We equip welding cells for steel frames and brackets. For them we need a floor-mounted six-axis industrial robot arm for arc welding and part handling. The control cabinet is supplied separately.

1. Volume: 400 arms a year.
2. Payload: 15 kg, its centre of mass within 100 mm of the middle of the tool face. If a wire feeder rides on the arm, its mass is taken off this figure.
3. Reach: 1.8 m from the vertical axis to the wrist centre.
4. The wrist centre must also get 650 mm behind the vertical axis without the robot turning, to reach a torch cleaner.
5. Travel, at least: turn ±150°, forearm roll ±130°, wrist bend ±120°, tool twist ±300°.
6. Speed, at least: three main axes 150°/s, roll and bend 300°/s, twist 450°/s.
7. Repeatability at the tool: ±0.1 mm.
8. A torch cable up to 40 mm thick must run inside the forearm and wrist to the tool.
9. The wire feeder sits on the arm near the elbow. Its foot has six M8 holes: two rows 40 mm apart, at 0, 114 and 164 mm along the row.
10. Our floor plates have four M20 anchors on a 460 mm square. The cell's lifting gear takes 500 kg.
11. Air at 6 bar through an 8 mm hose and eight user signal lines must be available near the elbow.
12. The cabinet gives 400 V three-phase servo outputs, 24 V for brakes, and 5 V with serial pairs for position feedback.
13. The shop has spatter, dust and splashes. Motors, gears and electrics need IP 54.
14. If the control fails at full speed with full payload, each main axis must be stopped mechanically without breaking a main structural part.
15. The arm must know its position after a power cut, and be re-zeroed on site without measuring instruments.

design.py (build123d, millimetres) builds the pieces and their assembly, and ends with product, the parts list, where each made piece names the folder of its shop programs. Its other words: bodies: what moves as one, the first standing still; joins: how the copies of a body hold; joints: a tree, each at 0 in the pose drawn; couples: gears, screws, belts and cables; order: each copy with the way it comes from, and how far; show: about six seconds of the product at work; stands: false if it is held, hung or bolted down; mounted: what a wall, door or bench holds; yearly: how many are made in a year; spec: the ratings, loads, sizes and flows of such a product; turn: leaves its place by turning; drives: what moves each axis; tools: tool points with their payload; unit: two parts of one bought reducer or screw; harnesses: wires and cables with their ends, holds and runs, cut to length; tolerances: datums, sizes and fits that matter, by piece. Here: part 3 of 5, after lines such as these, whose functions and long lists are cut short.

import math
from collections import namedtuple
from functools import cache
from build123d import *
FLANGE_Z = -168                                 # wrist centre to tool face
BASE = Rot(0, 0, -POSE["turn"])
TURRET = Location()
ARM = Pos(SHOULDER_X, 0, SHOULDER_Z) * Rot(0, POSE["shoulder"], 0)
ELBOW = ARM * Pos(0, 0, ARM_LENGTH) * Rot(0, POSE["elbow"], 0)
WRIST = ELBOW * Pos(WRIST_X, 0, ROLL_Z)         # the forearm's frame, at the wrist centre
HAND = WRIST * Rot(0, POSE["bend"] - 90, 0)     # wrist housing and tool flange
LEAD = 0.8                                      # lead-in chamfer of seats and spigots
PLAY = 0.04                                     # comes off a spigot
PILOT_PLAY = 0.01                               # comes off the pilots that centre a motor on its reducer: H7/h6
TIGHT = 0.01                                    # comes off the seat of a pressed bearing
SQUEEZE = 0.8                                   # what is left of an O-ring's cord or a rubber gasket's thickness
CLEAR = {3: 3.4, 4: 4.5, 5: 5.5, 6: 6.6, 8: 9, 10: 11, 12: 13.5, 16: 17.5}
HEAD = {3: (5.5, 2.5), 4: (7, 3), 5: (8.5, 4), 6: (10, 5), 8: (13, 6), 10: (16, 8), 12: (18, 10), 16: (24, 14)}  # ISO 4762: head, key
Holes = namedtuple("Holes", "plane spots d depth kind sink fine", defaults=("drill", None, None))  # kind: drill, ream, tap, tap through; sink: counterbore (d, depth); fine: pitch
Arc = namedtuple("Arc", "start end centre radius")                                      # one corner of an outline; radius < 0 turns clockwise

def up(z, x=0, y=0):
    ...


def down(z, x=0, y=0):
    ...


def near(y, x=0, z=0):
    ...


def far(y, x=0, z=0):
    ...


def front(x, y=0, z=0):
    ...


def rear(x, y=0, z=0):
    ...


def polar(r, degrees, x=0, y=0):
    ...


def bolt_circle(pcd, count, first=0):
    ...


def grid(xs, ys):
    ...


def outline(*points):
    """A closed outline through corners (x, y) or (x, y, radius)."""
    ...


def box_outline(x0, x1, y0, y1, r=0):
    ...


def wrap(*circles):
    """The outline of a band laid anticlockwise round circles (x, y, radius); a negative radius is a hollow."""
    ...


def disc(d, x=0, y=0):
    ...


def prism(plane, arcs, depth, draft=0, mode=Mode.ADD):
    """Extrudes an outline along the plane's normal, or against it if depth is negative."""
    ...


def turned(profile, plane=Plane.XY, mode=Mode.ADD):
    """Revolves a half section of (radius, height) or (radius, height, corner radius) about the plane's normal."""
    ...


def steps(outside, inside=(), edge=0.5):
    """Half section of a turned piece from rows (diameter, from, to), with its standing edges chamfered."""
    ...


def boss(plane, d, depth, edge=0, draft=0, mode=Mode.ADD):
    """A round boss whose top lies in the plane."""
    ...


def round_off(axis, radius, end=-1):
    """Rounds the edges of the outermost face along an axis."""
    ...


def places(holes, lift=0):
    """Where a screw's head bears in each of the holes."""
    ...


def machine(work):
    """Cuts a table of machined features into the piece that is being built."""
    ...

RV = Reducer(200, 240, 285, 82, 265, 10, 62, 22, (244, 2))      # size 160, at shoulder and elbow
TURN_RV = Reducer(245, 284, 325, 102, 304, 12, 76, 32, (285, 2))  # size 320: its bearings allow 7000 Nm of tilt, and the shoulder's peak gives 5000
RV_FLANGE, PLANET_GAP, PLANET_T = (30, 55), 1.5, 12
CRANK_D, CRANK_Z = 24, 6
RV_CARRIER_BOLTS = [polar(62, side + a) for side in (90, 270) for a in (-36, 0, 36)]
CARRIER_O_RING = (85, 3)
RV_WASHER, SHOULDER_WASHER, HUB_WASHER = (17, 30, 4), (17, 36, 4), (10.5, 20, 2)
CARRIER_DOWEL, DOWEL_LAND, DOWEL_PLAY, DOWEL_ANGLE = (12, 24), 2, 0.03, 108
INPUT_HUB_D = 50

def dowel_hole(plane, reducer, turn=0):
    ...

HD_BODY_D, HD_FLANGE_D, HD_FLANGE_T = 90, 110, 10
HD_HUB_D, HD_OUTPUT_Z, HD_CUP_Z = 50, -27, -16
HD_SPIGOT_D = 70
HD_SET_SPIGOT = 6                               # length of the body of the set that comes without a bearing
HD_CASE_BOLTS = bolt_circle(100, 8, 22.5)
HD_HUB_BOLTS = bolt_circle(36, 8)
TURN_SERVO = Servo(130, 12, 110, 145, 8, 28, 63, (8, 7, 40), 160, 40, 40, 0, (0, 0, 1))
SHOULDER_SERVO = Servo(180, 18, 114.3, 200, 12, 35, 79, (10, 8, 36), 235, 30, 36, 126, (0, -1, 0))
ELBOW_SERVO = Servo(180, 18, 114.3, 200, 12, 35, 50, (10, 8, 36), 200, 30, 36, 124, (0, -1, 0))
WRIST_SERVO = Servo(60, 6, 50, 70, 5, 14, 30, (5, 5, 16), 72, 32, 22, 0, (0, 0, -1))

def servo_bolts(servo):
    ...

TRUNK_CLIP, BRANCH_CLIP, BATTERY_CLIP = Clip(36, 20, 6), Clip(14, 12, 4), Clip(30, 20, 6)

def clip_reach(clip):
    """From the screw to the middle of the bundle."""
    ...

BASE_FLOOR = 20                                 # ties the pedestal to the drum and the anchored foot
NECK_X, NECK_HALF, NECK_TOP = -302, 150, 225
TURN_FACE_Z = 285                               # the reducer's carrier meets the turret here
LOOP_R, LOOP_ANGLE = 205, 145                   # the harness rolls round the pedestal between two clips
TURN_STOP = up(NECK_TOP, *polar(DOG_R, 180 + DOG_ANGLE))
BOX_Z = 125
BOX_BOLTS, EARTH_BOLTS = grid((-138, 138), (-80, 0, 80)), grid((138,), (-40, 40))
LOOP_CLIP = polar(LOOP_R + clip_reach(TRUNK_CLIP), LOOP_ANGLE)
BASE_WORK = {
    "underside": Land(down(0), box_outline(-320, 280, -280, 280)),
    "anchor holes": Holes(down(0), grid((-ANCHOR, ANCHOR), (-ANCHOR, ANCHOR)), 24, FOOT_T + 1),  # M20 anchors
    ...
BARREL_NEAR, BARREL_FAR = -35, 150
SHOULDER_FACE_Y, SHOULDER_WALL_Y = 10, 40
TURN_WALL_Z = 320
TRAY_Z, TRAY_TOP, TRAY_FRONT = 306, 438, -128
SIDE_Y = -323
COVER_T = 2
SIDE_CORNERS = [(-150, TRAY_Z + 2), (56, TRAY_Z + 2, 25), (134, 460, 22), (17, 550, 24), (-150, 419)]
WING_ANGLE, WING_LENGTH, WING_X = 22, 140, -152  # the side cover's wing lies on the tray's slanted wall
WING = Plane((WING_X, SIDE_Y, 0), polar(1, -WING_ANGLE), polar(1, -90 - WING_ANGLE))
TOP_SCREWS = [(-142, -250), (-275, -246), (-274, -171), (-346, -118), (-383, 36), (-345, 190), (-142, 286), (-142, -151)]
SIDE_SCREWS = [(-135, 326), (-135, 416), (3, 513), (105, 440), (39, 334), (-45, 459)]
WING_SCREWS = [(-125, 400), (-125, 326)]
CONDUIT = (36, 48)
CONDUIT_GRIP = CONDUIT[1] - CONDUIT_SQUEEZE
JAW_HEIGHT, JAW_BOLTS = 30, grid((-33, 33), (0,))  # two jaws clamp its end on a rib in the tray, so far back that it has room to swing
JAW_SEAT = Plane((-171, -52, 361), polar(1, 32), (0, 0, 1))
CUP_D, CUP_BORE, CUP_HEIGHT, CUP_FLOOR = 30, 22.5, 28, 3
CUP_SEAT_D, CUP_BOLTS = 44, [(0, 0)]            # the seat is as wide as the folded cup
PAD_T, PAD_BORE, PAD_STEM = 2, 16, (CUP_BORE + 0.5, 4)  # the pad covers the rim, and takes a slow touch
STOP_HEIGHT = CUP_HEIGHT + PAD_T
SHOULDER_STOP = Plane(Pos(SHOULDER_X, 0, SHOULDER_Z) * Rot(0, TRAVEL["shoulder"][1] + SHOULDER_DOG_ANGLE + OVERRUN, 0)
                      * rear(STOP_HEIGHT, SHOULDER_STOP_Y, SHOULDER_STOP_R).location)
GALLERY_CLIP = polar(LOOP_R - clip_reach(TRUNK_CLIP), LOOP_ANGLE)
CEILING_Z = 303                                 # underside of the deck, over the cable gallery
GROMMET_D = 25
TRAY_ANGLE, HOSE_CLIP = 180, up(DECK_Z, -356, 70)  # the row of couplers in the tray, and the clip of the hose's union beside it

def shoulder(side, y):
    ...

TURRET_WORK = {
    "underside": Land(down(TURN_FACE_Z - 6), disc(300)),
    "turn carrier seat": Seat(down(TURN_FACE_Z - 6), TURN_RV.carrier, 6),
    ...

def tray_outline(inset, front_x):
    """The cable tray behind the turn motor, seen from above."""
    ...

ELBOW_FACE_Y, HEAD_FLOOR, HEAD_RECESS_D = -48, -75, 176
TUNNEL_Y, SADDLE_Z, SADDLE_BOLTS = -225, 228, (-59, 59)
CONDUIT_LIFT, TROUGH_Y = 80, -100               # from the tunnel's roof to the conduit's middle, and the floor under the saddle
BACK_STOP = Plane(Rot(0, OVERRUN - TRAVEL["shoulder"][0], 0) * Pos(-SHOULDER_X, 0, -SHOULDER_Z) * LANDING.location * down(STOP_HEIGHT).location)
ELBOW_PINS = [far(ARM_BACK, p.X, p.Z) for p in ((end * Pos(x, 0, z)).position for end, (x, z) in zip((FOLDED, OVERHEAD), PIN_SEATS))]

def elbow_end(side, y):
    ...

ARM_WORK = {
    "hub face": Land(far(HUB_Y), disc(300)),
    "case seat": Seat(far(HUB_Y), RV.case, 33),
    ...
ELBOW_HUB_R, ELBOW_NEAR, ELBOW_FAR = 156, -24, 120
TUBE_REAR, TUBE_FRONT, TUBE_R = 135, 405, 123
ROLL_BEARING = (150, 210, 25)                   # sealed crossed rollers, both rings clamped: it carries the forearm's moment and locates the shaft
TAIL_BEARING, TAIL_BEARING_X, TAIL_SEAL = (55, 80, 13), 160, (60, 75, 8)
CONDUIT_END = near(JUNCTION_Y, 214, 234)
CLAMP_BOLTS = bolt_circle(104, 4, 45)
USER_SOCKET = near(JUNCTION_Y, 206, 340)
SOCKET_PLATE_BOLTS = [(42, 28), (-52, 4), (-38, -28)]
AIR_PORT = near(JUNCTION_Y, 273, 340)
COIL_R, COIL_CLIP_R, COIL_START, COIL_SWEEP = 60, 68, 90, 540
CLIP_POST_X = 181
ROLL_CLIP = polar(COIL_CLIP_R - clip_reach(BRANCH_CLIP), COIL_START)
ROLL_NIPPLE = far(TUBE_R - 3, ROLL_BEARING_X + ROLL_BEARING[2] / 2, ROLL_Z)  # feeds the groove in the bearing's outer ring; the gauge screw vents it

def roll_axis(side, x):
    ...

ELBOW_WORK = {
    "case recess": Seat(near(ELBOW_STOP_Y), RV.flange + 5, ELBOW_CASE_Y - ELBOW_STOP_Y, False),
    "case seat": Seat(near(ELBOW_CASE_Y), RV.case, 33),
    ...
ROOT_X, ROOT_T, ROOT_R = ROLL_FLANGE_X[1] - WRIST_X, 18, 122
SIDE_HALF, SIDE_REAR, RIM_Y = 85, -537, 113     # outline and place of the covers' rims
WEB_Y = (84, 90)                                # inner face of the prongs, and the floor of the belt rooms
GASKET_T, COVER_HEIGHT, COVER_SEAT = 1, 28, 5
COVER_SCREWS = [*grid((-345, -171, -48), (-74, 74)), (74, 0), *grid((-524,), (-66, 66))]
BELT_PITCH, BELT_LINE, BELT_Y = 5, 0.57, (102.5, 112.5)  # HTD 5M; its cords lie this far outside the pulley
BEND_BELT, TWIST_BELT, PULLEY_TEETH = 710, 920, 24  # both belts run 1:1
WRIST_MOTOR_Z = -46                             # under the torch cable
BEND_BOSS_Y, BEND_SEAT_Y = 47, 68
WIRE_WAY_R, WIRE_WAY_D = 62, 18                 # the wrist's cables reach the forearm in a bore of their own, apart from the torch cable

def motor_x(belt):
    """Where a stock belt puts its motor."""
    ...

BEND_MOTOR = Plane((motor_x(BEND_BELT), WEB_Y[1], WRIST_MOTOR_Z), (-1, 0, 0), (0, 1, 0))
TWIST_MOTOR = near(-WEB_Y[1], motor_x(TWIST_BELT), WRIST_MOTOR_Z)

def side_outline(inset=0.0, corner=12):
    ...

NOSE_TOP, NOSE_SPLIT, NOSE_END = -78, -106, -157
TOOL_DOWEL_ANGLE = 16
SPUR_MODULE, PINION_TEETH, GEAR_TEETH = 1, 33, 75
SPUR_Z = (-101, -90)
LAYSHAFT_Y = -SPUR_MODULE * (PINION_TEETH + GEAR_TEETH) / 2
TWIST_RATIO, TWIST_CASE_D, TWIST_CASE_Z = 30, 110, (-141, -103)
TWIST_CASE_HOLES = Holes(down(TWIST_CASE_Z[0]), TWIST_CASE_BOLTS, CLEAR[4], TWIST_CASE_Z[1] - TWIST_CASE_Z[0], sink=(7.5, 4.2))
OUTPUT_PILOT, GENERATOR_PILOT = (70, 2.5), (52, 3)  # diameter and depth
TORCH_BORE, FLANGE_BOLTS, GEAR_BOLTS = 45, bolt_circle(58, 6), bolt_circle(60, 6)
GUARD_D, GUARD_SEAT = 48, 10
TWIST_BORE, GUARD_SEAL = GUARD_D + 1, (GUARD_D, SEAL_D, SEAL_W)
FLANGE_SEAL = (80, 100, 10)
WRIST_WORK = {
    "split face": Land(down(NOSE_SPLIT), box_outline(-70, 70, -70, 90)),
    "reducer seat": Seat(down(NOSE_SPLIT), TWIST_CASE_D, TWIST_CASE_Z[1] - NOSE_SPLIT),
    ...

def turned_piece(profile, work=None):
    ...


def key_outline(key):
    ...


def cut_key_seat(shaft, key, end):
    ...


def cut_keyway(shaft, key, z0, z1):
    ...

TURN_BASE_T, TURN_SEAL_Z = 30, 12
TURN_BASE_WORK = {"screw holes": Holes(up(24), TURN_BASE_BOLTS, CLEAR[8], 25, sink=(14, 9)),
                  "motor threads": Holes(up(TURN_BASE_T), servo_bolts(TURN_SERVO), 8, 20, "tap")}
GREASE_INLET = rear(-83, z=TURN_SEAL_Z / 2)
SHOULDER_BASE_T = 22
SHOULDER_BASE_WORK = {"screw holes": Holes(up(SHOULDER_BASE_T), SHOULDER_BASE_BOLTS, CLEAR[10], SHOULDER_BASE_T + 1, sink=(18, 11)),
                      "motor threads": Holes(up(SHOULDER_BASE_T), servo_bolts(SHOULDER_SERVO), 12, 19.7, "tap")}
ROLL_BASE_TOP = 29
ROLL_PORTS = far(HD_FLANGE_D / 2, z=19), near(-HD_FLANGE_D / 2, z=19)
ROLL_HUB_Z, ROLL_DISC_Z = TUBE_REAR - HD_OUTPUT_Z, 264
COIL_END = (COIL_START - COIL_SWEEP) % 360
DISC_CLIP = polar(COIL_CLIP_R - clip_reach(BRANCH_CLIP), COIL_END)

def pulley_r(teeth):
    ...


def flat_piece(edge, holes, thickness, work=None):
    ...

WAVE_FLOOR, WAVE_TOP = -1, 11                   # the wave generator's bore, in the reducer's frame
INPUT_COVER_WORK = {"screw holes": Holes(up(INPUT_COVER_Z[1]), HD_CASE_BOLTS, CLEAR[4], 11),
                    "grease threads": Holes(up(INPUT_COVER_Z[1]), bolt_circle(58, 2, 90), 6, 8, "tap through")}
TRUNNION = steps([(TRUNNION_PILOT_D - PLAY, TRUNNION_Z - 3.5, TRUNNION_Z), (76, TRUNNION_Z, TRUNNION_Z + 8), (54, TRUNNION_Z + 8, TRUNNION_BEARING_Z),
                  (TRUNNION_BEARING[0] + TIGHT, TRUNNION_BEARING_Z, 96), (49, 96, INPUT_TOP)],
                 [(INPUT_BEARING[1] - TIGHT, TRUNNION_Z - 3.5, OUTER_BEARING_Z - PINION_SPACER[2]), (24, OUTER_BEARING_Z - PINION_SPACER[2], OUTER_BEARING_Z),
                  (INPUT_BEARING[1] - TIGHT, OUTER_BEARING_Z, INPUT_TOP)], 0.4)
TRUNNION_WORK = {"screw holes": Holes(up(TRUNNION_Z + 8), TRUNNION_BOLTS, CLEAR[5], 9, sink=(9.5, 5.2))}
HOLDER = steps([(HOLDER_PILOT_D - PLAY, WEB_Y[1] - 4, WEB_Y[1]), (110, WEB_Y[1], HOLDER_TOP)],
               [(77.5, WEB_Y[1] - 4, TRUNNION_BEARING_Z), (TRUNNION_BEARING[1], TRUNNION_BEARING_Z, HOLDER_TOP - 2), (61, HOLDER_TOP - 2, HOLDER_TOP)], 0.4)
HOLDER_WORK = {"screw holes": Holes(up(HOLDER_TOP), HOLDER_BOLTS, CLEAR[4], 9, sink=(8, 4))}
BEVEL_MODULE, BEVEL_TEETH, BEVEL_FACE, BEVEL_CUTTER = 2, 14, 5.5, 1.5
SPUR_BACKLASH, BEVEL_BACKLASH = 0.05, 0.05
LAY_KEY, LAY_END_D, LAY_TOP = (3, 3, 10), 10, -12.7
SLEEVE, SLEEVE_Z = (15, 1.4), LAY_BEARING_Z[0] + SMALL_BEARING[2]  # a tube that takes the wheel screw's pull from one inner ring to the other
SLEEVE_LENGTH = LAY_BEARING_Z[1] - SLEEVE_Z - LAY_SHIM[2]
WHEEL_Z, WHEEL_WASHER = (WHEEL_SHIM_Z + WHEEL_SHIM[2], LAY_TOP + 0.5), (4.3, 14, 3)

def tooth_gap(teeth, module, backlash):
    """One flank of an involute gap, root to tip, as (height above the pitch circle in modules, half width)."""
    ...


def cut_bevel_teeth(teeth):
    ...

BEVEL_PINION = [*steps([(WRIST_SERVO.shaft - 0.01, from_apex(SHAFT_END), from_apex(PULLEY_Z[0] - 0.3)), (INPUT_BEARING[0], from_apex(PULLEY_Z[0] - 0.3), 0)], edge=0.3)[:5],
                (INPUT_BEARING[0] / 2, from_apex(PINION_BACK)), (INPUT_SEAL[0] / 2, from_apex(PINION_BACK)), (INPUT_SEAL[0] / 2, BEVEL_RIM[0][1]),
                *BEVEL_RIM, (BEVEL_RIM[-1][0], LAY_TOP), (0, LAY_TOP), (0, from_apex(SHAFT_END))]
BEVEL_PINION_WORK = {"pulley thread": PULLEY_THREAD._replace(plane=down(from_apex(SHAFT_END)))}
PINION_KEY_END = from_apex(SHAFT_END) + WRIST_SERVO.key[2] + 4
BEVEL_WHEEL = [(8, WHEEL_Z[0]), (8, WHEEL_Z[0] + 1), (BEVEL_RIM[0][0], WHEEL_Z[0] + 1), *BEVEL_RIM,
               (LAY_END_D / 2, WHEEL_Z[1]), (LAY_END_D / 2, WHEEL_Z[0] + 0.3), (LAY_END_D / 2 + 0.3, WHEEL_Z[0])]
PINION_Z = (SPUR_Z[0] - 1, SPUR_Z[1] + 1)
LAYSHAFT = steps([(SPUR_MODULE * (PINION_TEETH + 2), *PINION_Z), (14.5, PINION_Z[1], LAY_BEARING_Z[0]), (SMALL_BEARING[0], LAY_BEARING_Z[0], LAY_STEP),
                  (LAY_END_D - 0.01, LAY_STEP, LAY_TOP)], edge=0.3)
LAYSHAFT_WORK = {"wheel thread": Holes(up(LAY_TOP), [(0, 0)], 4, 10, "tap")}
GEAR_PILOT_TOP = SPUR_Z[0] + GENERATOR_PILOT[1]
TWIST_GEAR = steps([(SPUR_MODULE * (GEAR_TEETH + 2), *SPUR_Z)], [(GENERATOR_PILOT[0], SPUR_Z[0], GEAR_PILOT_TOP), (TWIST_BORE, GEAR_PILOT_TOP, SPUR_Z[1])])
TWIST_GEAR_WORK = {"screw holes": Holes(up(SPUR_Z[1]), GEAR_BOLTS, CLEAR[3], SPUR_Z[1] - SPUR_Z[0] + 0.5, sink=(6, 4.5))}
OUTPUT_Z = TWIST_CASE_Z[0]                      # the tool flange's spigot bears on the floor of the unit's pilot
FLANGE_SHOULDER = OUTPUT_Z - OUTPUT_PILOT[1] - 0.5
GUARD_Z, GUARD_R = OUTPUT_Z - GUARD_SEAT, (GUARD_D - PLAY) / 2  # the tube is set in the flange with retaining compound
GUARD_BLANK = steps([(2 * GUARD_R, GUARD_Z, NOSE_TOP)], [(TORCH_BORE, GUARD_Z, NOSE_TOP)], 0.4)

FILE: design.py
GUARD = [*GUARD_BLANK[:2], (GUARD_R, NOSE_TOP - 2.5), (GUARD_R - 0.7, NOSE_TOP), *GUARD_BLANK[4:]]  # with a lead-in for the seal's lip
# Tool face: 45 H7 bore, six M6 on 66, and a 6 H7 dowel hole, all masked for plating. The torch's mount is made to suit it.
TOOL_FLANGE = steps([(88, FLANGE_Z, NOSE_END - 1), (FLANGE_SEAL[0], NOSE_END - 1, FLANGE_SHOULDER), (OUTPUT_PILOT[0] - 0.02, FLANGE_SHOULDER, OUTPUT_Z)],
                    [(TORCH_BORE, FLANGE_Z, GUARD_Z), (GUARD_D, GUARD_Z, OUTPUT_Z)], LEAD)
TOOL_FLANGE_WORK = {"screw holes": Holes(down(FLANGE_Z), FLANGE_BOLTS, CLEAR[5], OUTPUT_Z - FLANGE_Z + 0.5, sink=(9.5, 15)),
                    "tool threads": Holes(down(FLANGE_Z), bolt_circle(66, 6, 30), 6, 12, "tap"),
                    "dowel hole": Holes(down(FLANGE_Z), [polar(35, TOOL_DOWEL_ANGLE)], 6, 8, "ream")}


def cut_spur_teeth(teeth, z0, z1):
    flank = [(SPUR_MODULE * (teeth / 2 + above), half) for above, half in tooth_gap(teeth, SPUR_MODULE, SPUR_BACKLASH)]
    left, right = ([Vector(r, side * half, z0) for r, half in flank] for side in (1, -1))
    edge = Wire([Edge.make_spline(left), Edge.make_line(left[-1], right[-1]), Edge.make_spline(right), Edge.make_line(right[0], left[0])])
    gap = extrude(Face(edge), z1 - z0, dir=(0, 0, 1), mode=Mode.PRIVATE)
    add([Rot(0, 0, 360 * (k + 0.5) / teeth) * gap for k in range(teeth)], mode=Mode.SUBTRACT)


def make_trunnion():
    return turned_piece(TRUNNION, TRUNNION_WORK)


def make_trunnion_holder():
    return turned_piece(HOLDER, HOLDER_WORK)

def make_bevel_pinion():
    with BuildPart() as pinion:
        turned(BEVEL_PINION)
        cut_bevel_teeth(BEVEL_TEETH)
        machine(BEVEL_PINION_WORK)
        cut_key_seat(WRIST_SERVO.shaft, WRIST_SERVO.key, PINION_KEY_END)
    return pinion.part


def make_bevel_wheel():
    with BuildPart() as wheel:
        turned(BEVEL_WHEEL)
        cut_bevel_teeth(BEVEL_TEETH)
        cut_keyway(LAY_END_D, LAY_KEY, *WHEEL_Z)
    return wheel.part


def make_layshaft():
    with BuildPart() as shaft:
        turned(LAYSHAFT)
        cut_spur_teeth(PINION_TEETH, *PINION_Z)
        machine(LAYSHAFT_WORK)
        cut_key_seat(LAY_END_D, LAY_KEY, LAY_TOP)
    return shaft.part


def make_layshaft_sleeve():
    with BuildPart() as sleeve:
        Cylinder(SLEEVE[0] / 2, SLEEVE_LENGTH, align=(Align.CENTER, Align.CENTER, Align.MIN))
        Hole(SLEEVE[0] / 2 - SLEEVE[1])
    return sleeve.part


def make_twist_gear():
    with BuildPart() as gear:
        turned(TWIST_GEAR)
        cut_spur_teeth(GEAR_TEETH, *SPUR_Z)
        machine(TWIST_GEAR_WORK)
    return gear.part


def make_tool_flange():
    return turned_piece(TOOL_FLANGE, TOOL_FLANGE_WORK)


def make_guard_tube():
    return turned_piece(GUARD)


# ---------------------------------------------------------------- conduit holders
SADDLE_T = 16
CLAMP_T, CLAMP_R, CLAMP_GAP, CLAMP_PLATE_T = 20, 62, 0.5, 5
CLAMP_WORK = {"screw holes": Holes(up(CLAMP_T), [spot for spot in CLAMP_BOLTS if spot[0] > 0], CLEAR[6], CLAMP_T + 0.5, sink=(11, 6))}
CLAMP_PLATE = wrap((0, 0, CLAMP_R + 1), (-70, 54, 6), (-70, -20, 6))
SOCKET_PLATE = wrap((0, 0, 42), (*SOCKET_PLATE_BOLTS[0], 10), (0, 1, 42), (*SOCKET_PLATE_BOLTS[1], 10), (*SOCKET_PLATE_BOLTS[2], 10))
SOCKET_PLATE_T, SOCKET_BOLTS = 4, bolt_circle(44.9, 4, 45)  # MIL-DTL-5015 shell 22: holes on a 31.75 square
SOCKET_PLATE_WORK = {"socket threads": Holes(up(SOCKET_PLATE_T), SOCKET_BOLTS, 3, SOCKET_PLATE_T, "tap through")}
SOCKET_D = 32


def clamp_outline():
    r = CONDUIT_GRIP / 2
    half = [(r, -r, r - 2), (CLAMP_GAP, -r, 1), (CLAMP_GAP, -CLAMP_R, 1), (CLAMP_R, -CLAMP_R, CLAMP_R - 2)]
    return outline(*half, *[(x, -y, corner) for x, y, corner in reversed(half)])


def screw_holes(d, spots):
    return [disc(CLEAR[d], *spot) for spot in spots]


CLAMP_PLATE_HOLES = [disc(CONDUIT[1] + 2), *screw_holes(6, CLAMP_BOLTS)]
SOCKET_PLATE_HOLES = [disc(SOCKET_D + 1), *screw_holes(6, SOCKET_PLATE_BOLTS)]


def saddle_outline():
    """The conduit is laid into this stirrup, whose screws draw it up against the post in the tunnel."""
    outer, r, middle = SADDLE_BOLTS[1] + 8, CONDUIT_GRIP / 2, -CONDUIT_LIFT
    half = [(outer - 10, -26, 10), (outer - 1, -1, 1), (r + 4, -1, 1), (*polar(r + 3.1, 30, 0, middle), 3)]
    return wrap(*half, (0, middle, -r), *[(-x, y, corner) for x, y, corner in reversed(half)], (0, middle, r + 9))


def jaw_outline():
    r, outer = CONDUIT_GRIP / 2, JAW_BOLTS[1][0] + 9
    half = [(r, r, r - 2), (r, 0, 1), (outer, 0, 1), (outer, JAW_HEIGHT, 1)]
    return outline(*half, *[(-x, y, corner) for x, y, corner in reversed(half)])


SADDLE_WORK = {"threads": Holes(far(0, z=SADDLE_T / 2), grid(SADDLE_BOLTS, (0,)), 8, 17, "tap")}
JAW_WORK = {"screw holes": Holes(far(JAW_HEIGHT, z=CLAMP_T / 2), JAW_BOLTS, CLEAR[8], JAW_HEIGHT + 0.5, sink=(14, 14))}


def make_conduit_jaw():
    return flat_piece(jaw_outline(), [], CLAMP_T, JAW_WORK)


def make_arm_saddle():
    return flat_piece(saddle_outline(), [], SADDLE_T, SADDLE_WORK)


def make_conduit_clamp():
    return flat_piece(clamp_outline(), [], CLAMP_T, CLAMP_WORK)


def make_clamp_plate():
    return flat_piece(CLAMP_PLATE, CLAMP_PLATE_HOLES, CLAMP_PLATE_T)


def make_socket_plate():
    return flat_piece(SOCKET_PLATE, SOCKET_PLATE_HOLES, SOCKET_PLATE_T, SOCKET_PLATE_WORK)


# ---------------------------------------------------------------- sheet covers, connector box and board
BEND_R = 2
NOTCH = (-24, 0, 142)                           # the top cover clears the turn motor's plugs


def top_cover_outline():
    arcs = tray_outline(-1, TRAY_FRONT - 3)
    half = math.sqrt(NOTCH[2] ** 2 - (TRAY_FRONT - 3 - NOTCH[0]) ** 2)
    return [*arcs[:2], Arc(Vector(TRAY_FRONT - 3, -half), Vector(TRAY_FRONT - 3, half), Vector(NOTCH[:2]), -NOTCH[2]), *arcs[2:]]


def make_top_cover():
    return flat_piece(top_cover_outline(), screw_holes(8, TOP_SCREWS), COVER_T)


COLLAR = (8.4, 30, 2)                           # wide washer under the side cover's middle screw
WING_Z = (TRAY_Z + 2, TRAY_TOP - 1)
SIDE_COVER_CORNERS = [*SIDE_CORNERS[1:4], (TRAY_FRONT + 1, WING_Z[1], 10)]


def make_side_cover():
    outer = WING_X - COVER_T * math.tan(math.radians(WING_ANGLE / 2))
    tip = polar(WING_LENGTH, 180 - WING_ANGLE, WING_X, SIDE_Y)
    with BuildPart() as cover:
        prism(near(SIDE_Y), outline((WING_X + 5, WING_Z[0]), *SIDE_COVER_CORNERS, (WING_X + 5, WING_Z[1])), COVER_T)
        prism(up(WING_Z[0]), outline((WING_X + 5, SIDE_Y), (WING_X, SIDE_Y, BEND_R), tip, polar(COVER_T, -90 - WING_ANGLE, *tip),
                                     (outer, SIDE_Y - COVER_T, BEND_R + COVER_T), (WING_X + 5, SIDE_Y - COVER_T)), WING_Z[1] - WING_Z[0])
        for plane, spots in ((near(SIDE_Y), SIDE_SCREWS), (WING, WING_SCREWS)):
            for hole in screw_holes(8, spots):
                prism(plane.offset(-1), hole, COVER_T + 2, mode=Mode.SUBTRACT)
    return cover.part


def gasket_window():
    """The opening of a cover's gasket keeps clear of the screws."""
    return wrap((0, 0, 66), (-503, 54, 12), (-503, -54, 12), *[circle for x in (TWIST_MOTOR.origin.X, BEND_MOTOR.origin.X)
                for circle in ((x - 42, -76, -10), (x, WRIST_MOTOR_Z, 27), (x + 42, -76, -10))])


def make_cover_gasket():
    return flat_piece(side_outline(), [gasket_window(), *screw_holes(5, COVER_SCREWS)], GASKET_T)


# The connector box lies on its front wall, z pointing aft. It is sealed all round
BOX_HALF, BOX_HEIGHT, BOX_DEPTH, BOX_LIP = 255, 220, 112, 22
BOX_INNER = BOX_HALF - COVER_T                  # the channel's ends, on which the end plates are welded
MEMBRANE_T, TRUNK_HOLE = 2, (0, -10)            # a rubber sheet shuts the base's neck and closes round the harness
FOAM_T, PANEL_SPACER = 3, (5.3, 10, 2)          # the panel is drawn down on spacers, which squeezes its foam by a third
BOX = BASE * rear(NECK_X - SQUEEZE * MEMBRANE_T, z=BOX_Z).location
PANEL = BOX * Pos(0, 0, BOX_DEPTH + PANEL_SPACER[2])
PANEL_SCREWS = grid((-225, -75, 75, 225), (-96, 96))
BOARD_SIZE, BOARD_T, BOARD_AT, STANDOFF = (96, 120), 1.6, (-198, 26), 12
BOARD_HOLES = grid((-43, 43), (-55, 55))
BOARD_POSTS = [(BOARD_AT[0] + x, BOARD_AT[1] + y) for x, y in BOARD_HOLES]
BATTERY_SCREW, PANEL_EARTH, SHORT_STANDOFF = (-198, -50), (210, -50), 8
# Earth screws go through toothed washers, box and steel spacers into the base, on faces that are masked from paint and without threadlocker.
BOX_SPACER, TOOTHED_WASHER = (6.4, 12, SQUEEZE * MEMBRANE_T), (6.4, 11, 0.7)
HATCH = box_outline(-238, -158, -72, 28, 8)     # here the board's lamp is seen and the battery changed, with the cabinet's cables plugged in
HATCH_SCREWS = grid((-228, -168), (-80, 36))
LID_EDGE = box_outline(-248, -148, -88, 44, 6)
CLINCH_HOLE = {3: 4.2, 4: 5.4, 5: 6.4, 6: 8.7}
CLINCH_BODY = {3: (6.3, 1.5), 4: (7.9, 2), 5: (8.7, 2)}
INLETS = {"encoder": (-70, 20), "power": (140, 20)}
INLET_SPANS = {"encoder": 103, "power": 130}    # heavy-duty sockets, sizes 16 B and 24 B: screws on this x 32, opening 17 shorter x 36
USER_INLET, AIR_INLET = (75, -50), (150, -50)


def inlet_bolts(use):
    return grid((-INLET_SPANS[use] / 2, INLET_SPANS[use] / 2), (-16, 16))


def inlet_outline(use, inset, half, r, x=0, y=0):
    return box_outline(x - INLET_SPANS[use] / 2 + inset, x + INLET_SPANS[use] / 2 - inset, y - half, y + half, r)


INLET_SCREWS = [(x + u, y + v) for use, (x, y) in INLETS.items() for u, v in inlet_bolts(use)]
USER_INLET_SCREWS = [(USER_INLET[0] + u, USER_INLET[1] + v) for u, v in SOCKET_BOLTS]
BOX_HOLES = [disc(90, *TRUNK_HOLE), *screw_holes(6, BOX_BOLTS + EARTH_BOLTS), *[disc(CLINCH_HOLE[3], *spot) for spot in BOARD_POSTS], disc(CLINCH_HOLE[6], *BATTERY_SCREW)]
BOX_END = box_outline(-BOX_HEIGHT / 2, BOX_HEIGHT / 2, 0, BOX_DEPTH, BEND_R + COVER_T)
MEMBRANE_EDGE = box_outline(-148, 148, -106, 98, 8)
MEMBRANE_HOLES = [disc(TRUNK_CLIP.d - 1, *TRUNK_HOLE), *[disc(BOX_SPACER[1], *spot) for spot in BOX_BOLTS + EARTH_BOLTS]]
PANEL_EDGE = box_outline(-BOX_HALF, BOX_HALF, -BOX_HEIGHT / 2, BOX_HEIGHT / 2, 4)
PANEL_HOLES = [*screw_holes(5, PANEL_SCREWS), *[inlet_outline(use, 8.5, 18, 3, *spot) for use, spot in INLETS.items()], HATCH, disc(CLINCH_HOLE[6], *PANEL_EARTH),
               *[disc(CLINCH_HOLE[4], *spot) for spot in INLET_SCREWS + HATCH_SCREWS], *[disc(CLINCH_HOLE[3], *spot) for spot in USER_INLET_SCREWS],
               disc(SOCKET_D + 1, *USER_INLET), disc(16.5, *AIR_INLET)]
FOAM_HOLES = [box_outline(10 - BOX_HALF, BOX_HALF - 10, -87, 87, 4), *[disc(PANEL_SPACER[1], *spot) for spot in PANEL_SCREWS]]


def make_connector_box():
    t, r, outer, h = COVER_T, BEND_R, BEND_R + COVER_T, BOX_HEIGHT / 2
    half = [(h, 0, outer), (h, BOX_DEPTH, outer), (h - BOX_LIP, BOX_DEPTH), (h - BOX_LIP, BOX_DEPTH - t), (h - t, BOX_DEPTH - t, r), (h - t, t, r)]
    with BuildPart() as box:
        prism(front(-BOX_INNER), outline(*half, *[(-p[0], *p[1:]) for p in reversed(half)]), 2 * BOX_INNER)
        add([prism(Plane.XY, hole, t, mode=Mode.PRIVATE) for hole in BOX_HOLES], mode=Mode.SUBTRACT)
        add([prism(up(BOX_DEPTH), disc(CLINCH_HOLE[5], *spot), -t, mode=Mode.PRIVATE) for spot in PANEL_SCREWS], mode=Mode.SUBTRACT)
    return box.part


def make_box_end():
    return flat_piece(BOX_END, [], COVER_T)


def make_box_membrane():
    return flat_piece(MEMBRANE_EDGE, MEMBRANE_HOLES, MEMBRANE_T)


def make_panel_gasket():
    return flat_piece(PANEL_EDGE, FOAM_HOLES, FOAM_T)


def make_connector_panel():
    return flat_piece(PANEL_EDGE, PANEL_HOLES, COVER_T)


def make_battery_lid():
    return flat_piece(LID_EDGE, screw_holes(4, HATCH_SCREWS), COVER_T)


def make_lid_gasket():
    return flat_piece(LID_EDGE, [HATCH, *screw_holes(4, HATCH_SCREWS)], GASKET_T)


def make_battery_board():
    w, h = BOARD_SIZE
    return flat_piece(box_outline(-w / 2, w / 2, -h / 2, h / 2), [disc(3.2, *spot) for spot in BOARD_HOLES], BOARD_T)


# ---------------------------------------------------------------- bought units and standard parts
def ring(*rows, inside=()):
    """A plain bought part from rows (diameter, from, to)."""
    return turned_piece(steps(rows, inside, 0))


def through(d, spots, z0, z1):
    add([prism(up(z0), disc(d, *spot), z1 - z0, mode=Mode.PRIVATE) for spot in spots], mode=Mode.SUBTRACT)


def hexagon(across):
    return outline(*bolt_circle(across / math.cos(math.radians(30)), 6))


@cache
def make_screw(d, length):
    """ISO 4762."""
    (head, key), tip = HEAD[d], min(0.12 * d, 0.6)
    with BuildPart() as screw:
        turned([(0, -length), (d / 2 - tip, -length), (d / 2, tip - length), (d / 2, 0), (head / 2, 0), (head / 2, 0.9 * d), (head / 2 - 0.1 * d, d), (0, d)])
        prism(up(d), hexagon(key), -0.55 * d, mode=Mode.SUBTRACT)
    return screw.part


def make_plug(d):
    """ISO 4026, as long as it is thick."""
    with BuildPart() as plug:
        turned([(0, -d), (d / 2 - 0.6, -d), (d / 2, 0.6 - d), (d / 2, 0), (0, 0)])
        prism(Plane.XY, hexagon(d / 2), -0.39 * d, mode=Mode.SUBTRACT)
    return plug.part


def make_diamond_pin():
    """Its round half is pressed into the carrier, with the lands across the line to the axis."""
    d, length = CARRIER_DOWEL
    with BuildPart() as pin:
        turned(steps([(d - DOWEL_PLAY, 0, length / 2), (d, length / 2, length)], edge=1.2))
        for side in (-1, 1):
            relief = [(DOWEL_LAND / 2, -d / 2), (d, -d / 2), (d, d / 2), (DOWEL_LAND / 2, d / 2), (d / 2 - 1.5, 0)]
            prism(Plane.XY.rotated((0, 0, DOWEL_ANGLE)), outline(*[(side * x, y) for x, y in relief]), length / 2, mode=Mode.SUBTRACT)
    return pin.part


def make_washer(size):
    bore, outside, thickness = size
    return ring((outside, 0, thickness), inside=[(bore, 0, thickness)])


def make_bearing(size):
    """Inner and outer ring; the balls or rollers count with the outer one."""
    bore, outside, width = size
    race = round(bore + 0.32 * (outside - bore), 1)
    shield = round(outside - 0.3 * (outside - bore), 1)
    return (ring((race, 0, width), inside=[(bore, 0, width)]),
            ring((outside, 0, width), inside=[(shield, 0, 0.3), (race + 0.1, 0.3, width - 0.3), (shield, width - 0.3, width)]))


def make_tail_bearing():
    """Its outer ring is located only by the balls, which run in the inner ring's groove; they are drawn as one bead"""
    (plain_inner, plain_outer), (bore, outside, width) = make_bearing(TAIL_BEARING), TAIL_BEARING
    with BuildPart() as inner:
        add(plain_inner)
        with Locations((0, 0, width / 2)):
            Torus((bore + outside) / 4, 3.62, mode=Mode.SUBTRACT)
    with BuildPart() as outer:
        add(plain_outer)
        with Locations((0, 0, width / 2)):
            Torus((bore + outside) / 4, 3.6)
    return inner.part, outer.part


def make_roll_bearing():
    """Its outer ring has a grease groove, from which two holes lead to the rollers."""
    (inner, plain), (bore, outside, width) = make_bearing(ROLL_BEARING), ROLL_BEARING
    with BuildPart() as outer:
        add(plain)
        turned(steps([(outside, -1.75, 1.75)], [(outside - 4, -1.75, 1.75)], 0), up(width / 2), Mode.SUBTRACT)
        prism(front(-outside / 2, z=width / 2), disc(2), outside, mode=Mode.SUBTRACT)
    return inner, outer.part


def make_lip_seal(size):
    r, outer, width = size[0] / 2, size[1] / 2, size[2]
    return turned_piece([(r + 1.5, 0), (outer, 0), (outer, width), (outer - 1.5, width), (outer - 1.5, 1.5), (r + 2.8, 1.5), (r + 2, width - 2), (r, width - 2), (r, width - 3)])


def make_o_ring(size):
    with BuildPart() as o_ring:
        Torus(sum(size) / 2, size[1] / 2)
    return o_ring.part


def cut_o_ring_groove(size, z, way):
    r, half, depth = sum(size) / 2, 0.68 * size[1], SQUEEZE * size[1] * way
    turned([(r - half, z), (r + half, z), (r + half, z + depth), (r - half, z + depth)], mode=Mode.SUBTRACT)


def make_reducer_case(reducer, d, spots):
    outer, bore, top = reducer.case - PILOT_PLAY, reducer.carrier + 0.06, reducer.length
    with BuildPart() as case:
        turned(steps([(outer, 8, RV_FLANGE[0]), (reducer.flange, *RV_FLANGE), (outer, RV_FLANGE[1], top)], [(bore, 8, 32), (reducer.carrier - 13.9, 32, 58), (bore, 58, top)], LEAD))
        cut_o_ring_groove(reducer.o_ring, RV_FLANGE[1], -1)
        through(d, spots, *RV_FLANGE)
    return case.part


def planet_profile(reducer):
    """A planet gear on its crank."""
    z = reducer.length + PLANET_GAP
    return steps([(CRANK_D - PLAY, CRANK_Z, z), (2 * reducer.crank - reducer.sun - 1, z, z + PLANET_T)])


def make_reducer_carrier(reducer, with_planets=True):
    """The sun turns two planets, whose cranks roll the cycloid discs round the pins of the case."""
    outer, top = reducer.carrier - PILOT_PLAY, reducer.length
    with BuildPart() as carrier:
        turned(steps([(outer, 0, 31.95), (reducer.carrier - 14, 31.95, 58.05), (outer, 58.05, top)], [(54, 0, 50), (reducer.sun + 12, 50, top)], LEAD))
        for x in (-reducer.crank, reducer.crank):
            if with_planets:
                turned(planet_profile(reducer), up(0, x))
            else:
                through(CRANK_D, [(x, 0)], CRANK_Z - PLAY, top)
        cut_o_ring_groove(CARRIER_O_RING, 0, 1)
        through(16, RV_CARRIER_BOLTS, 0, 28)
        through(CARRIER_DOWEL[0] - TIGHT, dowel_hole(Plane.XY, reducer).spots, 0, CARRIER_DOWEL[1] / 2)
    return carrier.part


def make_input_gear(servo, reducer, hub_end, tip):
    """The reducer's sun gear, in the frame of its motor."""
    with BuildPart() as gear:
        turned(steps([(INPUT_HUB_D, 8, hub_end), (reducer.sun + 4, hub_end, tip - 15), (reducer.sun, tip - 15, tip)], [(servo.shaft, 8, servo.reach), (CLEAR[8], servo.reach, tip)], LEAD))
        through(2.6, bolt_circle(reducer.sun - 1, round(0.6 * reducer.sun)), tip - 14, tip)
        cut_keyway(servo.shaft, servo.key, 8, servo.reach)
    return gear.part


def make_circular_spline():
    with BuildPart() as spline:
        turned(steps([(HD_BODY_D - PLAY, -21, 0), (HD_FLANGE_D, 0, HD_FLANGE_T), (HD_SPIGOT_D - PLAY, HD_FLANGE_T, 12)],
                     [(70.1, -21, -19), (76.1, -19, -12), (70.1, -12, -9), (66, -9, 0), (63, 0, 12)]))
        through(CLEAR[4], HD_CASE_BOLTS, 0, HD_FLANGE_T)
    return spline.part


def make_flexspline():
    """The flexible cup on the inner ring of the unit's crossed roller bearing."""
    with BuildPart() as cup:
        turned(steps([(HD_HUB_D - PLAY, HD_OUTPUT_Z, -22), (70, -22, -18.95), (76, -18.95, -12.05), (70, -12.05, -10), (62.8, -10, HD_FLANGE_T)],
                     [(0, HD_OUTPUT_Z, HD_CUP_Z), (61.3, HD_CUP_Z, HD_FLANGE_T)], 0.3))
        through(CLEAR[6], HD_HUB_BOLTS, HD_OUTPUT_Z, HD_CUP_Z)
    return cup.part


def make_roll_circular_spline():
    with BuildPart() as spline:
        turned(steps([(HD_BODY_D - PILOT_PLAY, -HD_SET_SPIGOT, 0), (HD_FLANGE_D, 0, HD_FLANGE_T), (HD_SPIGOT_D - PLAY, HD_FLANGE_T, 12)], [(66, -HD_SET_SPIGOT, 0), (63, 0, 12)]))
        through(CLEAR[4], HD_CASE_BOLTS, 0, HD_FLANGE_T)
    return spline.part


def make_roll_flexspline():
    """The bare cup: its teeth slide lengthwise in the circular spline."""
    floor = HD_CUP_Z - 1
    with BuildPart() as cup:
        turned(steps([(HD_HUB_D - PILOT_PLAY, HD_OUTPUT_Z, floor), (62.8, floor, HD_FLANGE_T)], [(0, HD_OUTPUT_Z, HD_CUP_Z), (61.3, HD_CUP_Z, HD_FLANGE_T)], 0.3))
        through(CLEAR[6], HD_HUB_BOLTS, HD_OUTPUT_Z, HD_CUP_Z)
    return cup.part


def make_wave_generator():
    with BuildPart() as generator:
        turned(steps([(24, WAVE_FLOOR - 4, 0), (61.2, 0, 9), (26, 9, WAVE_TOP - 0.2)], [(CLEAR[5], WAVE_FLOOR - 4, WAVE_FLOOR), (WRIST_SERVO.shaft, WAVE_FLOOR, WAVE_TOP - 0.2)]))
        cut_keyway(WRIST_SERVO.shaft, WRIST_SERVO.key, WAVE_FLOOR, WAVE_TOP)
    return generator.part


def make_twist_circular_spline():
    """The unit's case, with the outer races of its output and input bearings."""
    low, high = TWIST_CASE_Z
    bore = [(80.1, low, -138), (88.1, -138, -130), (80.1, -130, -128.5), (84, -128.5, -120), (81, -120, -110), (68.1, -110, -108.5), (72.1, -108.5, -105), (68.1, -105, high)]
    return turned_piece(steps([(TWIST_CASE_D - PILOT_PLAY, low, high)], bore), {"screw holes": TWIST_CASE_HOLES})


def make_twist_flexspline():
    rim = OUTPUT_Z - OUTPUT_PILOT[1]
    with BuildPart() as cup:
        turned(steps([(80, rim, -137.95), (88, -137.95, -130.05), (80, -130.05, -128), (80.8, -128, -111)],
                     [(OUTPUT_PILOT[0], rim, OUTPUT_Z), (TWIST_BORE, OUTPUT_Z, -131), (52.1, -131, -128), (79.4, -128, -111)], 0.3))
        through(5, FLANGE_BOLTS, OUTPUT_Z, OUTPUT_Z + 9)
    return cup.part


def make_twist_wave_generator():
    top = GEAR_PILOT_TOP - 0.3
    with BuildPart() as generator:
        turned(steps([(52, -130.5, -120), (79.3, -120, -111), (68, -111, -108.45), (72, -108.45, -105.05), (68, -105.05, SPUR_Z[0]), (GENERATOR_PILOT[0] - PILOT_PLAY, SPUR_Z[0], top)],
                     [(TWIST_BORE, -130.5, top)]))
        through(3, GEAR_BOLTS, SPUR_Z[0] - 7, SPUR_Z[0])
    return generator.part


def servo_sockets(servo):
    """The mouths of a motor's power and encoder sockets."""
    end = -servo.stator - servo.brake - servo.encoder
    if servo is WRIST_SERVO:
        return [Plane((x, 0, end - 4), (0, 1, 0), servo.exit) for x in (-13, 13)]
    way, shift = Vector(servo.exit), 34 * abs(servo.exit[2])
    mouths = Vector(-(servo.fins or servo.frame / 2) - 18, shift, 24 - servo.stator), Vector(-min(servo.frame / 2, 70) - 16, -shift, end + servo.encoder / 2)
    return [Plane(mouth + way * 24, (1, 0, 0), way) for mouth in mouths]


def angle_socket(mouth, d, root):
    boss(mouth, d, 36, 1)
    centre = mouth.origin - mouth.z_dir * 24
    boss(rear(centre.X, centre.Y, centre.Z), d - 3, -centre.X - root)


def servo_body(servo):
    """The frame's section, with its corners relieved for the mounting screws."""
    half, cut = servo.frame / 2, servo_bolts(servo)[0][0] - HEAD[servo.screw][0] / 2 - 1.5
    corner = [(half, cut - 2, 1.5), (cut, cut, 4), (cut - 2, half, 1.5)]
    return outline(*[(*polar(math.hypot(x, y), math.degrees(math.atan2(y, x)) + 90 * k), r) for k in range(4) for x, y, r in corner])


def make_stator(servo):
    half, journal = servo.frame / 2, servo.shaft + 4.1
    with BuildPart() as stator:
        prism(Plane.XY, box_outline(-half, half, -half, half, 0.12 * half), -servo.flange)
        prism(up(-servo.flange), servo_body(servo), servo.flange - servo.stator)
        boss(up(3), servo.pilot - PILOT_PLAY, 3)
        if servo.fins:
            fins = [prism(up(-34), outline((half - 1, y - 4), (servo.fins - abs(y) / 6, y - 2), (servo.fins - abs(y) / 6, y + 2), (half - 1, y + 4)), 34 - servo.stator, mode=Mode.PRIVATE)
                    for y in range(-48, 49, 16)]
            add([Rot(0, 0, 90 * k) * fin for k in range(4) for fin in fins])
        if servo is not WRIST_SERVO:
            angle_socket(servo_sockets(servo)[0], 26, half - 2)
        turned(steps([(journal, -servo.stator, 12 - servo.stator), (half + 1, 12 - servo.stator, -14), (journal, -14, 3)], edge=0), mode=Mode.SUBTRACT)
        through(CLEAR[servo.screw], servo_bolts(servo), -servo.flange, 0)
    return stator.part


def end_thread(servo):
    return (5, 11) if servo is WRIST_SERVO else (8, 23)


def make_rotor(servo):
    journal, (d, depth) = servo.shaft + 4, end_thread(servo)
    with BuildPart() as rotor:
        turned(steps([(journal, -servo.stator - servo.brake - 10, 12.1 - servo.stator), (servo.frame / 2, 12.1 - servo.stator, -14.1), (journal, -14.1, 5), (servo.shaft, 5, servo.reach)]))
        cut_key_seat(servo.shaft, servo.key, servo.reach)
        through(d, [(0, 0)], servo.reach - depth, servo.reach)
    return rotor.part


def make_brake(servo):
    with BuildPart() as brake:
        prism(up(-servo.stator), servo_body(servo), -servo.brake)
        through(servo.shaft + 4.4, [(0, 0)], -servo.stator - servo.brake, -servo.stator)
    return brake.part


def make_encoder(servo):
    start, half = -servo.stator - servo.brake, min(servo.frame / 2 - 2, 63)
    with BuildPart() as encoder:
        prism(up(start), outline(*[(*spot, half / 3) for spot in bolt_circle(2 * half / math.cos(math.pi / 8), 8, 22.5)]), -servo.encoder)
        round_off(Axis.Z, half / 9, 0)
        if servo is WRIST_SERVO:
            for mouth in servo_sockets(servo):
                prism(mouth, box_outline(-9, 9, -7, 7, 1), -5)
        else:
            angle_socket(servo_sockets(servo)[1], 20, half - 20)
        through(servo.shaft + 4.4, [(0, 0)], start - 11, start)
    return encoder.part


def make_key(key):
    with BuildPart() as feather:
        prism(Plane.XY, key_outline(key), key[1])
    return feather.part


def make_belt(belt):
    """The belt's back, round the wrist centre and its motor."""
    ends = [(x, z, pulley_r(PULLEY_TEETH)) for x, z in ((motor_x(belt), WRIST_MOTOR_Z), (0, 0))]
    return flat_piece(wrap(*[(x, z, r + 2 * BELT_LINE) for x, z, r in ends]), [wrap(*ends)], BELT_Y[1] - BELT_Y[0])


CLIP_T = 2


def make_clip(clip):
    """The screw is at the origin, and the bundle runs along y."""
    centre = near(clip.width / 2, clip_reach(clip), clip.d / 2 + CLIP_T)
    with BuildPart() as p_clip:
        prism(Plane.XY, box_outline(-clip.screw - 1, clip_reach(clip) - 1, -clip.width / 2, clip.width / 2), CLIP_T)
        prism(centre, disc(clip.d + 2 * CLIP_T - 0.2), clip.width)
        prism(centre, disc(clip.d), clip.width, mode=Mode.SUBTRACT)
        through(CLEAR[clip.screw], [(0, 0)], 0, CLIP_T)
    return p_clip.part


def make_stop_pad():
    stem_d, stem_length = PAD_STEM
    foot = CUP_HEIGHT - stem_length
    return turned_piece(steps([(stem_d, foot, CUP_HEIGHT), (CUP_D, CUP_HEIGHT, STOP_HEIGHT)], [(PAD_BORE, foot, STOP_HEIGHT)]))


def make_grommet(bores):
    """One hole for each cable."""
    spots = bolt_circle({1: 0, 4: 10.5, 6: 14.5}[len(bores)], len(bores))
    with BuildPart() as grommet:
        turned(steps([(GROMMET_D + 0.3, -8, 0), (GROMMET_D + 4, 0, 3)], edge=0))
        for bore, spot in zip(bores, spots):
            through(bore, [spot], -8, 3)
    return grommet.part


def make_clinch_nut(d):
    body, height = CLINCH_BODY[d]
    return ring((CLINCH_HOLE[d], -0.9, 0), (body, 0, height), inside=[(d, -0.9, height)])


def make_fitting(thread, length, across, height, nose, bore, mouth=0):
    """A screwed fitting with a hexagon and a round nose."""
    with BuildPart() as fitting:
        turned(steps([(thread, -length, 0), (nose[0], 0, height + nose[1])], [(bore, -length, height + nose[1])]))
        prism(Plane.XY, hexagon(across), height)
        through(bore, [(0, 0)], 0, height)
        if mouth:
            through(mouth, [(0, 0)], height, height + nose[1])
    return fitting.part


def make_inlet(use):
    with BuildPart() as inlet:
        prism(Plane.XY, inlet_outline(use, -5, 21.5, 4), 4)
        prism(Plane.XY, inlet_outline(use, 5.5, 21.5, 5), 29)
        prism(Plane.XY, inlet_outline(use, 9.5, 17, 3), -14)
        prism(up(29), inlet_outline(use, 9, 17.5, 3), -12, mode=Mode.SUBTRACT)
        through(CLEAR[4], inlet_bolts(use), 0, 4)
    return inlet.part


def make_user_socket():
    with BuildPart() as socket:
        prism(Plane.XY, box_outline(-20.6, 20.6, -20.6, 20.6, 4), 3)
        turned(steps([(SOCKET_D, -12, 0), (34.9, 0, 24)], [(0, -12, 12), (30, 12, 24)]))
        through(CLEAR[3], SOCKET_BOLTS, 0, 3)
    return socket.part


def make_socket_cap():
    with BuildPart() as cap:
        turned([(17, 8), (34, 8, 2), (33, 42, 12), (0, 46), (0, 24), (17, 24)])
        through(4, bolt_circle(69.5, 18), 8, 36)
    return cap.part


# ---------------------------------------------------------------- where the units stand
def on(frame, plane, turn=0):
    return frame * plane.location * Rot(0, 0, turn)


def along(place, z):
    return place * Pos(0, 0, z)


def flipped(place, z):
    return place * Pos(0, 0, z) * Rot(180, 0, 0)


def squeezed(place, thickness, left=SQUEEZE):
    """A flat gasket is drawn at its free thickness, sunk evenly into both faces."""
    return along(place, (left - 1) * thickness / 2)


TURN_REDUCER = on(TURRET, down(TURN_FACE_Z))
TURN_CASE = on(BASE, down(TURN_FACE_Z))
TURN_MOTOR_BASE = on(TURRET, up(TURN_WALL_Z))
TURN_MOTOR = flipped(TURN_MOTOR_BASE, TURN_BASE_T)

SHOULDER_REDUCER = on(TURRET, shoulder(near, SHOULDER_FACE_Y))
SHOULDER_PLANETS = [SHOULDER_REDUCER * Pos(x, 0) for x in (-RV.crank, RV.crank)]
SHOULDER_CASE = on(ARM, near(SHOULDER_FACE_Y))
SHOULDER_MOTOR_BASE = on(TURRET, shoulder(far, BARREL_FAR))
SHOULDER_MOTOR = flipped(SHOULDER_MOTOR_BASE, SHOULDER_BASE_T)
ELBOW_REDUCER = on(ARM, elbow_end(far, ELBOW_FACE_Y), 90)
ELBOW_CASE = on(ELBOW, far(ELBOW_FACE_Y))
ELBOW_MOTOR = on(ELBOW, near(ELBOW_FAR), 90)
ROLL = on(ELBOW, roll_axis(front, 0))
ROLL_REDUCER = on(ELBOW, roll_axis(rear, TUBE_REAR))
ROLL_MOTOR = flipped(ROLL_REDUCER, ROLL_BASE_TOP)
BEND_SIDE, TWIST_SIDE = on(WRIST, far(0)), on(WRIST, near(0))
BEND_REDUCER, BEND_OUTPUT = along(BEND_SIDE, BEND_SEAT_Y), on(HAND, far(BEND_SEAT_Y))
TWIST_INPUT = on(HAND, near(0))
BELT_MOTORS = [on(WRIST, BEND_MOTOR), on(WRIST, TWIST_MOTOR)]
MOTOR_PULLEYS = [along(motor, -WEB_Y[1]) for motor in BELT_MOTORS]
MAIN_MOTORS = [(TURN_MOTOR, TURN_SERVO), (SHOULDER_MOTOR, SHOULDER_SERVO), (ELBOW_MOTOR, ELBOW_SERVO)]
WRIST_MOTORS = [ROLL_MOTOR, *BELT_MOTORS]
PULLEY_SHAFTS = [*MOTOR_PULLEYS, BEND_SIDE, TWIST_INPUT]
LAY = HAND * Pos(0, LAYSHAFT_Y, 0) * Rot(0, 0, 90)
TWIST_GENERATOR = HAND * Rot(0, 0, 90)
TURN_GEAR_TIP = TURN_WALL_Z + TURN_BASE_T - TURN_FACE_Z + TURN_RV.length + PLANET_GAP + PLANET_T + 1
SHOULDER_GEAR_TIP = BARREL_FAR + SHOULDER_BASE_T - SHOULDER_FACE_Y + RV.length + PLANET_GAP + PLANET_T + 1
ELBOW_GEAR_TIP = ELBOW_FAR - ELBOW_FACE_Y - RV.length - PLANET_GAP + 1
RIMS = [along(TWIST_SIDE, RIM_Y), along(BEND_SIDE, RIM_Y)]
COVERS = [along(rim, SQUEEZE * GASKET_T) for rim in RIMS]
LID = along(PANEL, COVER_T + SQUEEZE * GASKET_T)
JAWS = [on(TURRET, JAW_SEAT.offset(JAW_HEIGHT)) * Rot(side, 0, 0) * Pos(0, 0, -CLAMP_T / 2) for side in (-90, 90)]
SADDLE = on(ARM, up(SADDLE_Z, 0, TUNNEL_Y), 180)
PADS = [on(TURRET, SHOULDER_STOP), on(ARM, BACK_STOP)]
STOP_PINS = [on(BASE, TURN_STOP), *[on(ARM, pin) for pin in ELBOW_PINS]]
CLAMPS = [on(ELBOW, CONDUIT_END.offset(CLAMP_PLATE_T), turn) for turn in (0, 180)]
USER_SOCKETS = [PANEL * Pos(*USER_INLET, COVER_T), on(ELBOW, USER_SOCKET.offset(SOCKET_PLATE_T))]
AIR_PORTS = [PANEL * Pos(*AIR_INLET, COVER_T), on(ELBOW, AIR_PORT)]
BOARD = BOX * Pos(*BOARD_AT, STANDOFF)
EARTH_POINTS = [*[BOX * Pos(x, y, COVER_T) for x, y in EARTH_BOLTS], flipped(PANEL * Pos(*PANEL_EARTH), COVER_T - SHORT_STANDOFF)]
BATTERY_HOLDER = on(BOX, up(SHORT_STANDOFF, *BATTERY_SCREW), -90)
TRUNK_CLIPS = [on(BASE, up(BASE_FLOOR + 8, *LOOP_CLIP), LOOP_ANGLE + 180), on(TURRET, down(CEILING_Z, *GALLERY_CLIP), -LOOP_ANGLE)]
TRAY_PLUGS = Plane((-322, 70, 346), polar(1, TRAY_ANGLE), polar(1, TRAY_ANGLE - 90)).location  # the base and arm harnesses part here
BRANCH_CLIPS = [on(ROLL, up(CLIP_POST_X, *ROLL_CLIP), COIL_START), on(ROLL, down(ROLL_DISC_Z, *DISC_CLIP), -COIL_END), on(TURRET, HOSE_CLIP, TRAY_ANGLE)]
TRAY_HOLES, WEB_HOLES, REAR_HOLES = ([frame * place for place in places(holes)] for frame, holes in
                                     ((TURRET, TURRET_WORK["lead holes"]), (ELBOW, ELBOW_WORK["lead holes"]), (ELBOW, ELBOW_WORK["rear lead holes"])))
ROOT_HOLE = on(WRIST, front(ROOT_X + 20, -WIRE_WAY_R))
GROMMET_BORES = {"Power grommet": (13.5,), "Elbow grommet": (8.8,), "Signal grommet": (5.5,), "Rear grommet": (6.3, 5.3) * 3, "Branch grommet": (6.3, 5.3) * 2}


def bundle(place, clip):
    """The middle of what a P-clip holds."""
    return place * Pos(clip_reach(clip), 0, clip.d / 2 + CLIP_T)


BATTERY, BATTERY_LENGTH = bundle(BATTERY_HOLDER, BATTERY_CLIP) * Rot(-90, 0, 0), 52
HOSE_UNION, HOSE_UNION_HALF = bundle(BRANCH_CLIPS[2], BRANCH_CLIP) * Rot(90, 0, 0), 19


def into(frame, holes, lift=0):
    return [frame * place for place in places(holes, lift)]


def at(frame, spots, z):
    return [frame * Pos(x, y, z) for x, y in spots]


def motor_screws(motor, servo):
    return at(flipped(motor, 0), servo_bolts(servo), servo.flange)


CARRIER_HOLES = {"Turn": into(TURRET, TURRET_WORK["turn carrier holes"]), "Shoulder": into(TURRET, TURRET_WORK["shoulder carrier holes"]),
                 "Elbow": into(ARM, ARM_WORK["carrier holes"])}
HUB_HOLES, SIDE_HOLES = into(ARM, ARM_WORK["case holes"]), into(TURRET, TURRET_WORK["side cover threads"], COVER_T)
DOWELS = [place * places(dowel_hole(Plane.XY, reducer), -CARRIER_DOWEL[1] / 2)[0] for place, reducer in ((TURN_REDUCER, TURN_RV), (SHOULDER_REDUCER, RV), (ELBOW_REDUCER, RV))]
# The gears of each axis have a nipple, and across from it a plug that is taken out while fresh grease drives out the old.
GREASE_NIPPLES, GREASE_PLUGS = (into(ARM, ARM_WORK[name]) + into(ELBOW, ELBOW_WORK[name]) for name in ("nipple thread", "plug thread"))
BEND_PORTS = into(BEND_SIDE, INPUT_COVER_WORK["grease threads"])
SMALL_NIPPLES = [on(TURN_MOTOR_BASE, GREASE_INLET), *into(HAND, WRIST_WORK["grease thread"]), on(ROLL_REDUCER, ROLL_PORTS[0]), BEND_PORTS[0], on(ELBOW, ROLL_NIPPLE)]
SMALL_PLUGS = [on(ROLL_REDUCER, ROLL_PORTS[1]), BEND_PORTS[1]]

# Socket cap screws, class 12.9: thread, length, the body that carries them, and their places. Those outside are painted with the arm.
# Screws and plugs are set with medium threadlocker, which also seals their threads. Faces without a ring or gasket
# (strain wave flanges, roll retainer and flange, forearm root, nose, tool flange, rear cover, clamp and socket plates) get flange sealant.
Screws = namedtuple("Screws", "d length body places painted", defaults=(False,))
SCREWS = {
    "Box screw": Screws(6, 12, "base", at(BOX, BOX_BOLTS, COVER_T)),
    "Board screw": Screws(3, 8, "base", at(BOARD, BOARD_HOLES, BOARD_T)),
    "Battery screw": Screws(6, 8, "base", [along(BATTERY_HOLDER, CLIP_T)]),
    "Earth screw": Screws(6, 14, "base", [along(place, TOOTHED_WASHER[2]) for place in EARTH_POINTS[:2]]),
    "Panel earth screw": Screws(6, 8, "base", [along(EARTH_POINTS[2], TOOTHED_WASHER[2])]),
    "Panel screw": Screws(5, 10, "base", at(PANEL, PANEL_SCREWS, COVER_T), True),
    "Lid screw": Screws(4, 8, "base", at(LID, HATCH_SCREWS, COVER_T), True),
    "Inlet screw": Screws(4, 10, "base", at(PANEL, INLET_SCREWS, COVER_T + 4)),
    "User inlet screw": Screws(3, 8, "base", at(USER_SOCKETS[0], SOCKET_BOLTS, 3)),
    "Base clip screw": Screws(6, 12, "base", [along(TRUNK_CLIPS[0], CLIP_T)]),
    "Turn case screw": Screws(12, 50, "base", into(BASE, BASE_WORK["reducer threads"], RV_FLANGE[1] - RV_FLANGE[0])),
    "Turret clip screw": Screws(6, 12, "turret", [along(TRUNK_CLIPS[1], CLIP_T)]),
    "Turn carrier screw": Screws(16, 40, "turret", [along(place, RV_WASHER[2]) for place in CARRIER_HOLES["Turn"]]),
    "Turn base screw": Screws(8, 30, "turret", into(TURN_MOTOR_BASE, TURN_BASE_WORK["screw holes"])),
    "Turn motor screw": Screws(8, 30, "turret", motor_screws(TURN_MOTOR, TURN_SERVO)),
    "Turn gear screw": Screws(8, 130, "turn rotor", [along(TURN_MOTOR, TURN_GEAR_TIP)]),
    "Shoulder carrier screw": Screws(16, 60, "turret", [along(place, SHOULDER_WASHER[2]) for place in CARRIER_HOLES["Shoulder"]]),
    "Shoulder base screw": Screws(10, 30, "turret", into(SHOULDER_MOTOR_BASE, SHOULDER_BASE_WORK["screw holes"]), True),
    "Shoulder motor screw": Screws(12, 35, "turret", motor_screws(SHOULDER_MOTOR, SHOULDER_SERVO)),
    "Shoulder gear screw": Screws(8, 200, "shoulder rotor", [along(SHOULDER_MOTOR, SHOULDER_GEAR_TIP)]),
    "Top cover screw": Screws(8, 16, "turret", into(TURRET, TURRET_WORK["top cover threads"], COVER_T), True),
    "Side cover screw": Screws(8, 16, "turret", [*SIDE_HOLES[:-1], along(SIDE_HOLES[-1], COLLAR[2])], True),
    "Wing screw": Screws(8, 16, "turret", into(TURRET, TURRET_WORK["wing threads"], COVER_T), True),
    "Jaw screw": Screws(8, 60, "turret", into(JAWS[1], JAW_WORK["screw holes"])),
    "Hose clip screw": Screws(4, 10, "turret", [along(BRANCH_CLIPS[2], CLIP_T)]),
    **{f"{use} pad screw": Screws(6, 14, body, at(pad, CUP_BOLTS, CUP_FLOOR)) for pad, (use, body) in zip(PADS, (("Front", "turret"), ("Back", "lower arm")))},
    "Hub screw": Screws(10, 85, "lower arm", [along(place, HUB_WASHER[2]) for place in HUB_HOLES], True),
    "Arm saddle screw": Screws(8, 25, "lower arm", into(ARM, ARM_WORK["saddle holes"]), True),
    "Elbow carrier screw": Screws(16, 55, "lower arm", [along(place, RV_WASHER[2]) for place in CARRIER_HOLES["Elbow"]], True),
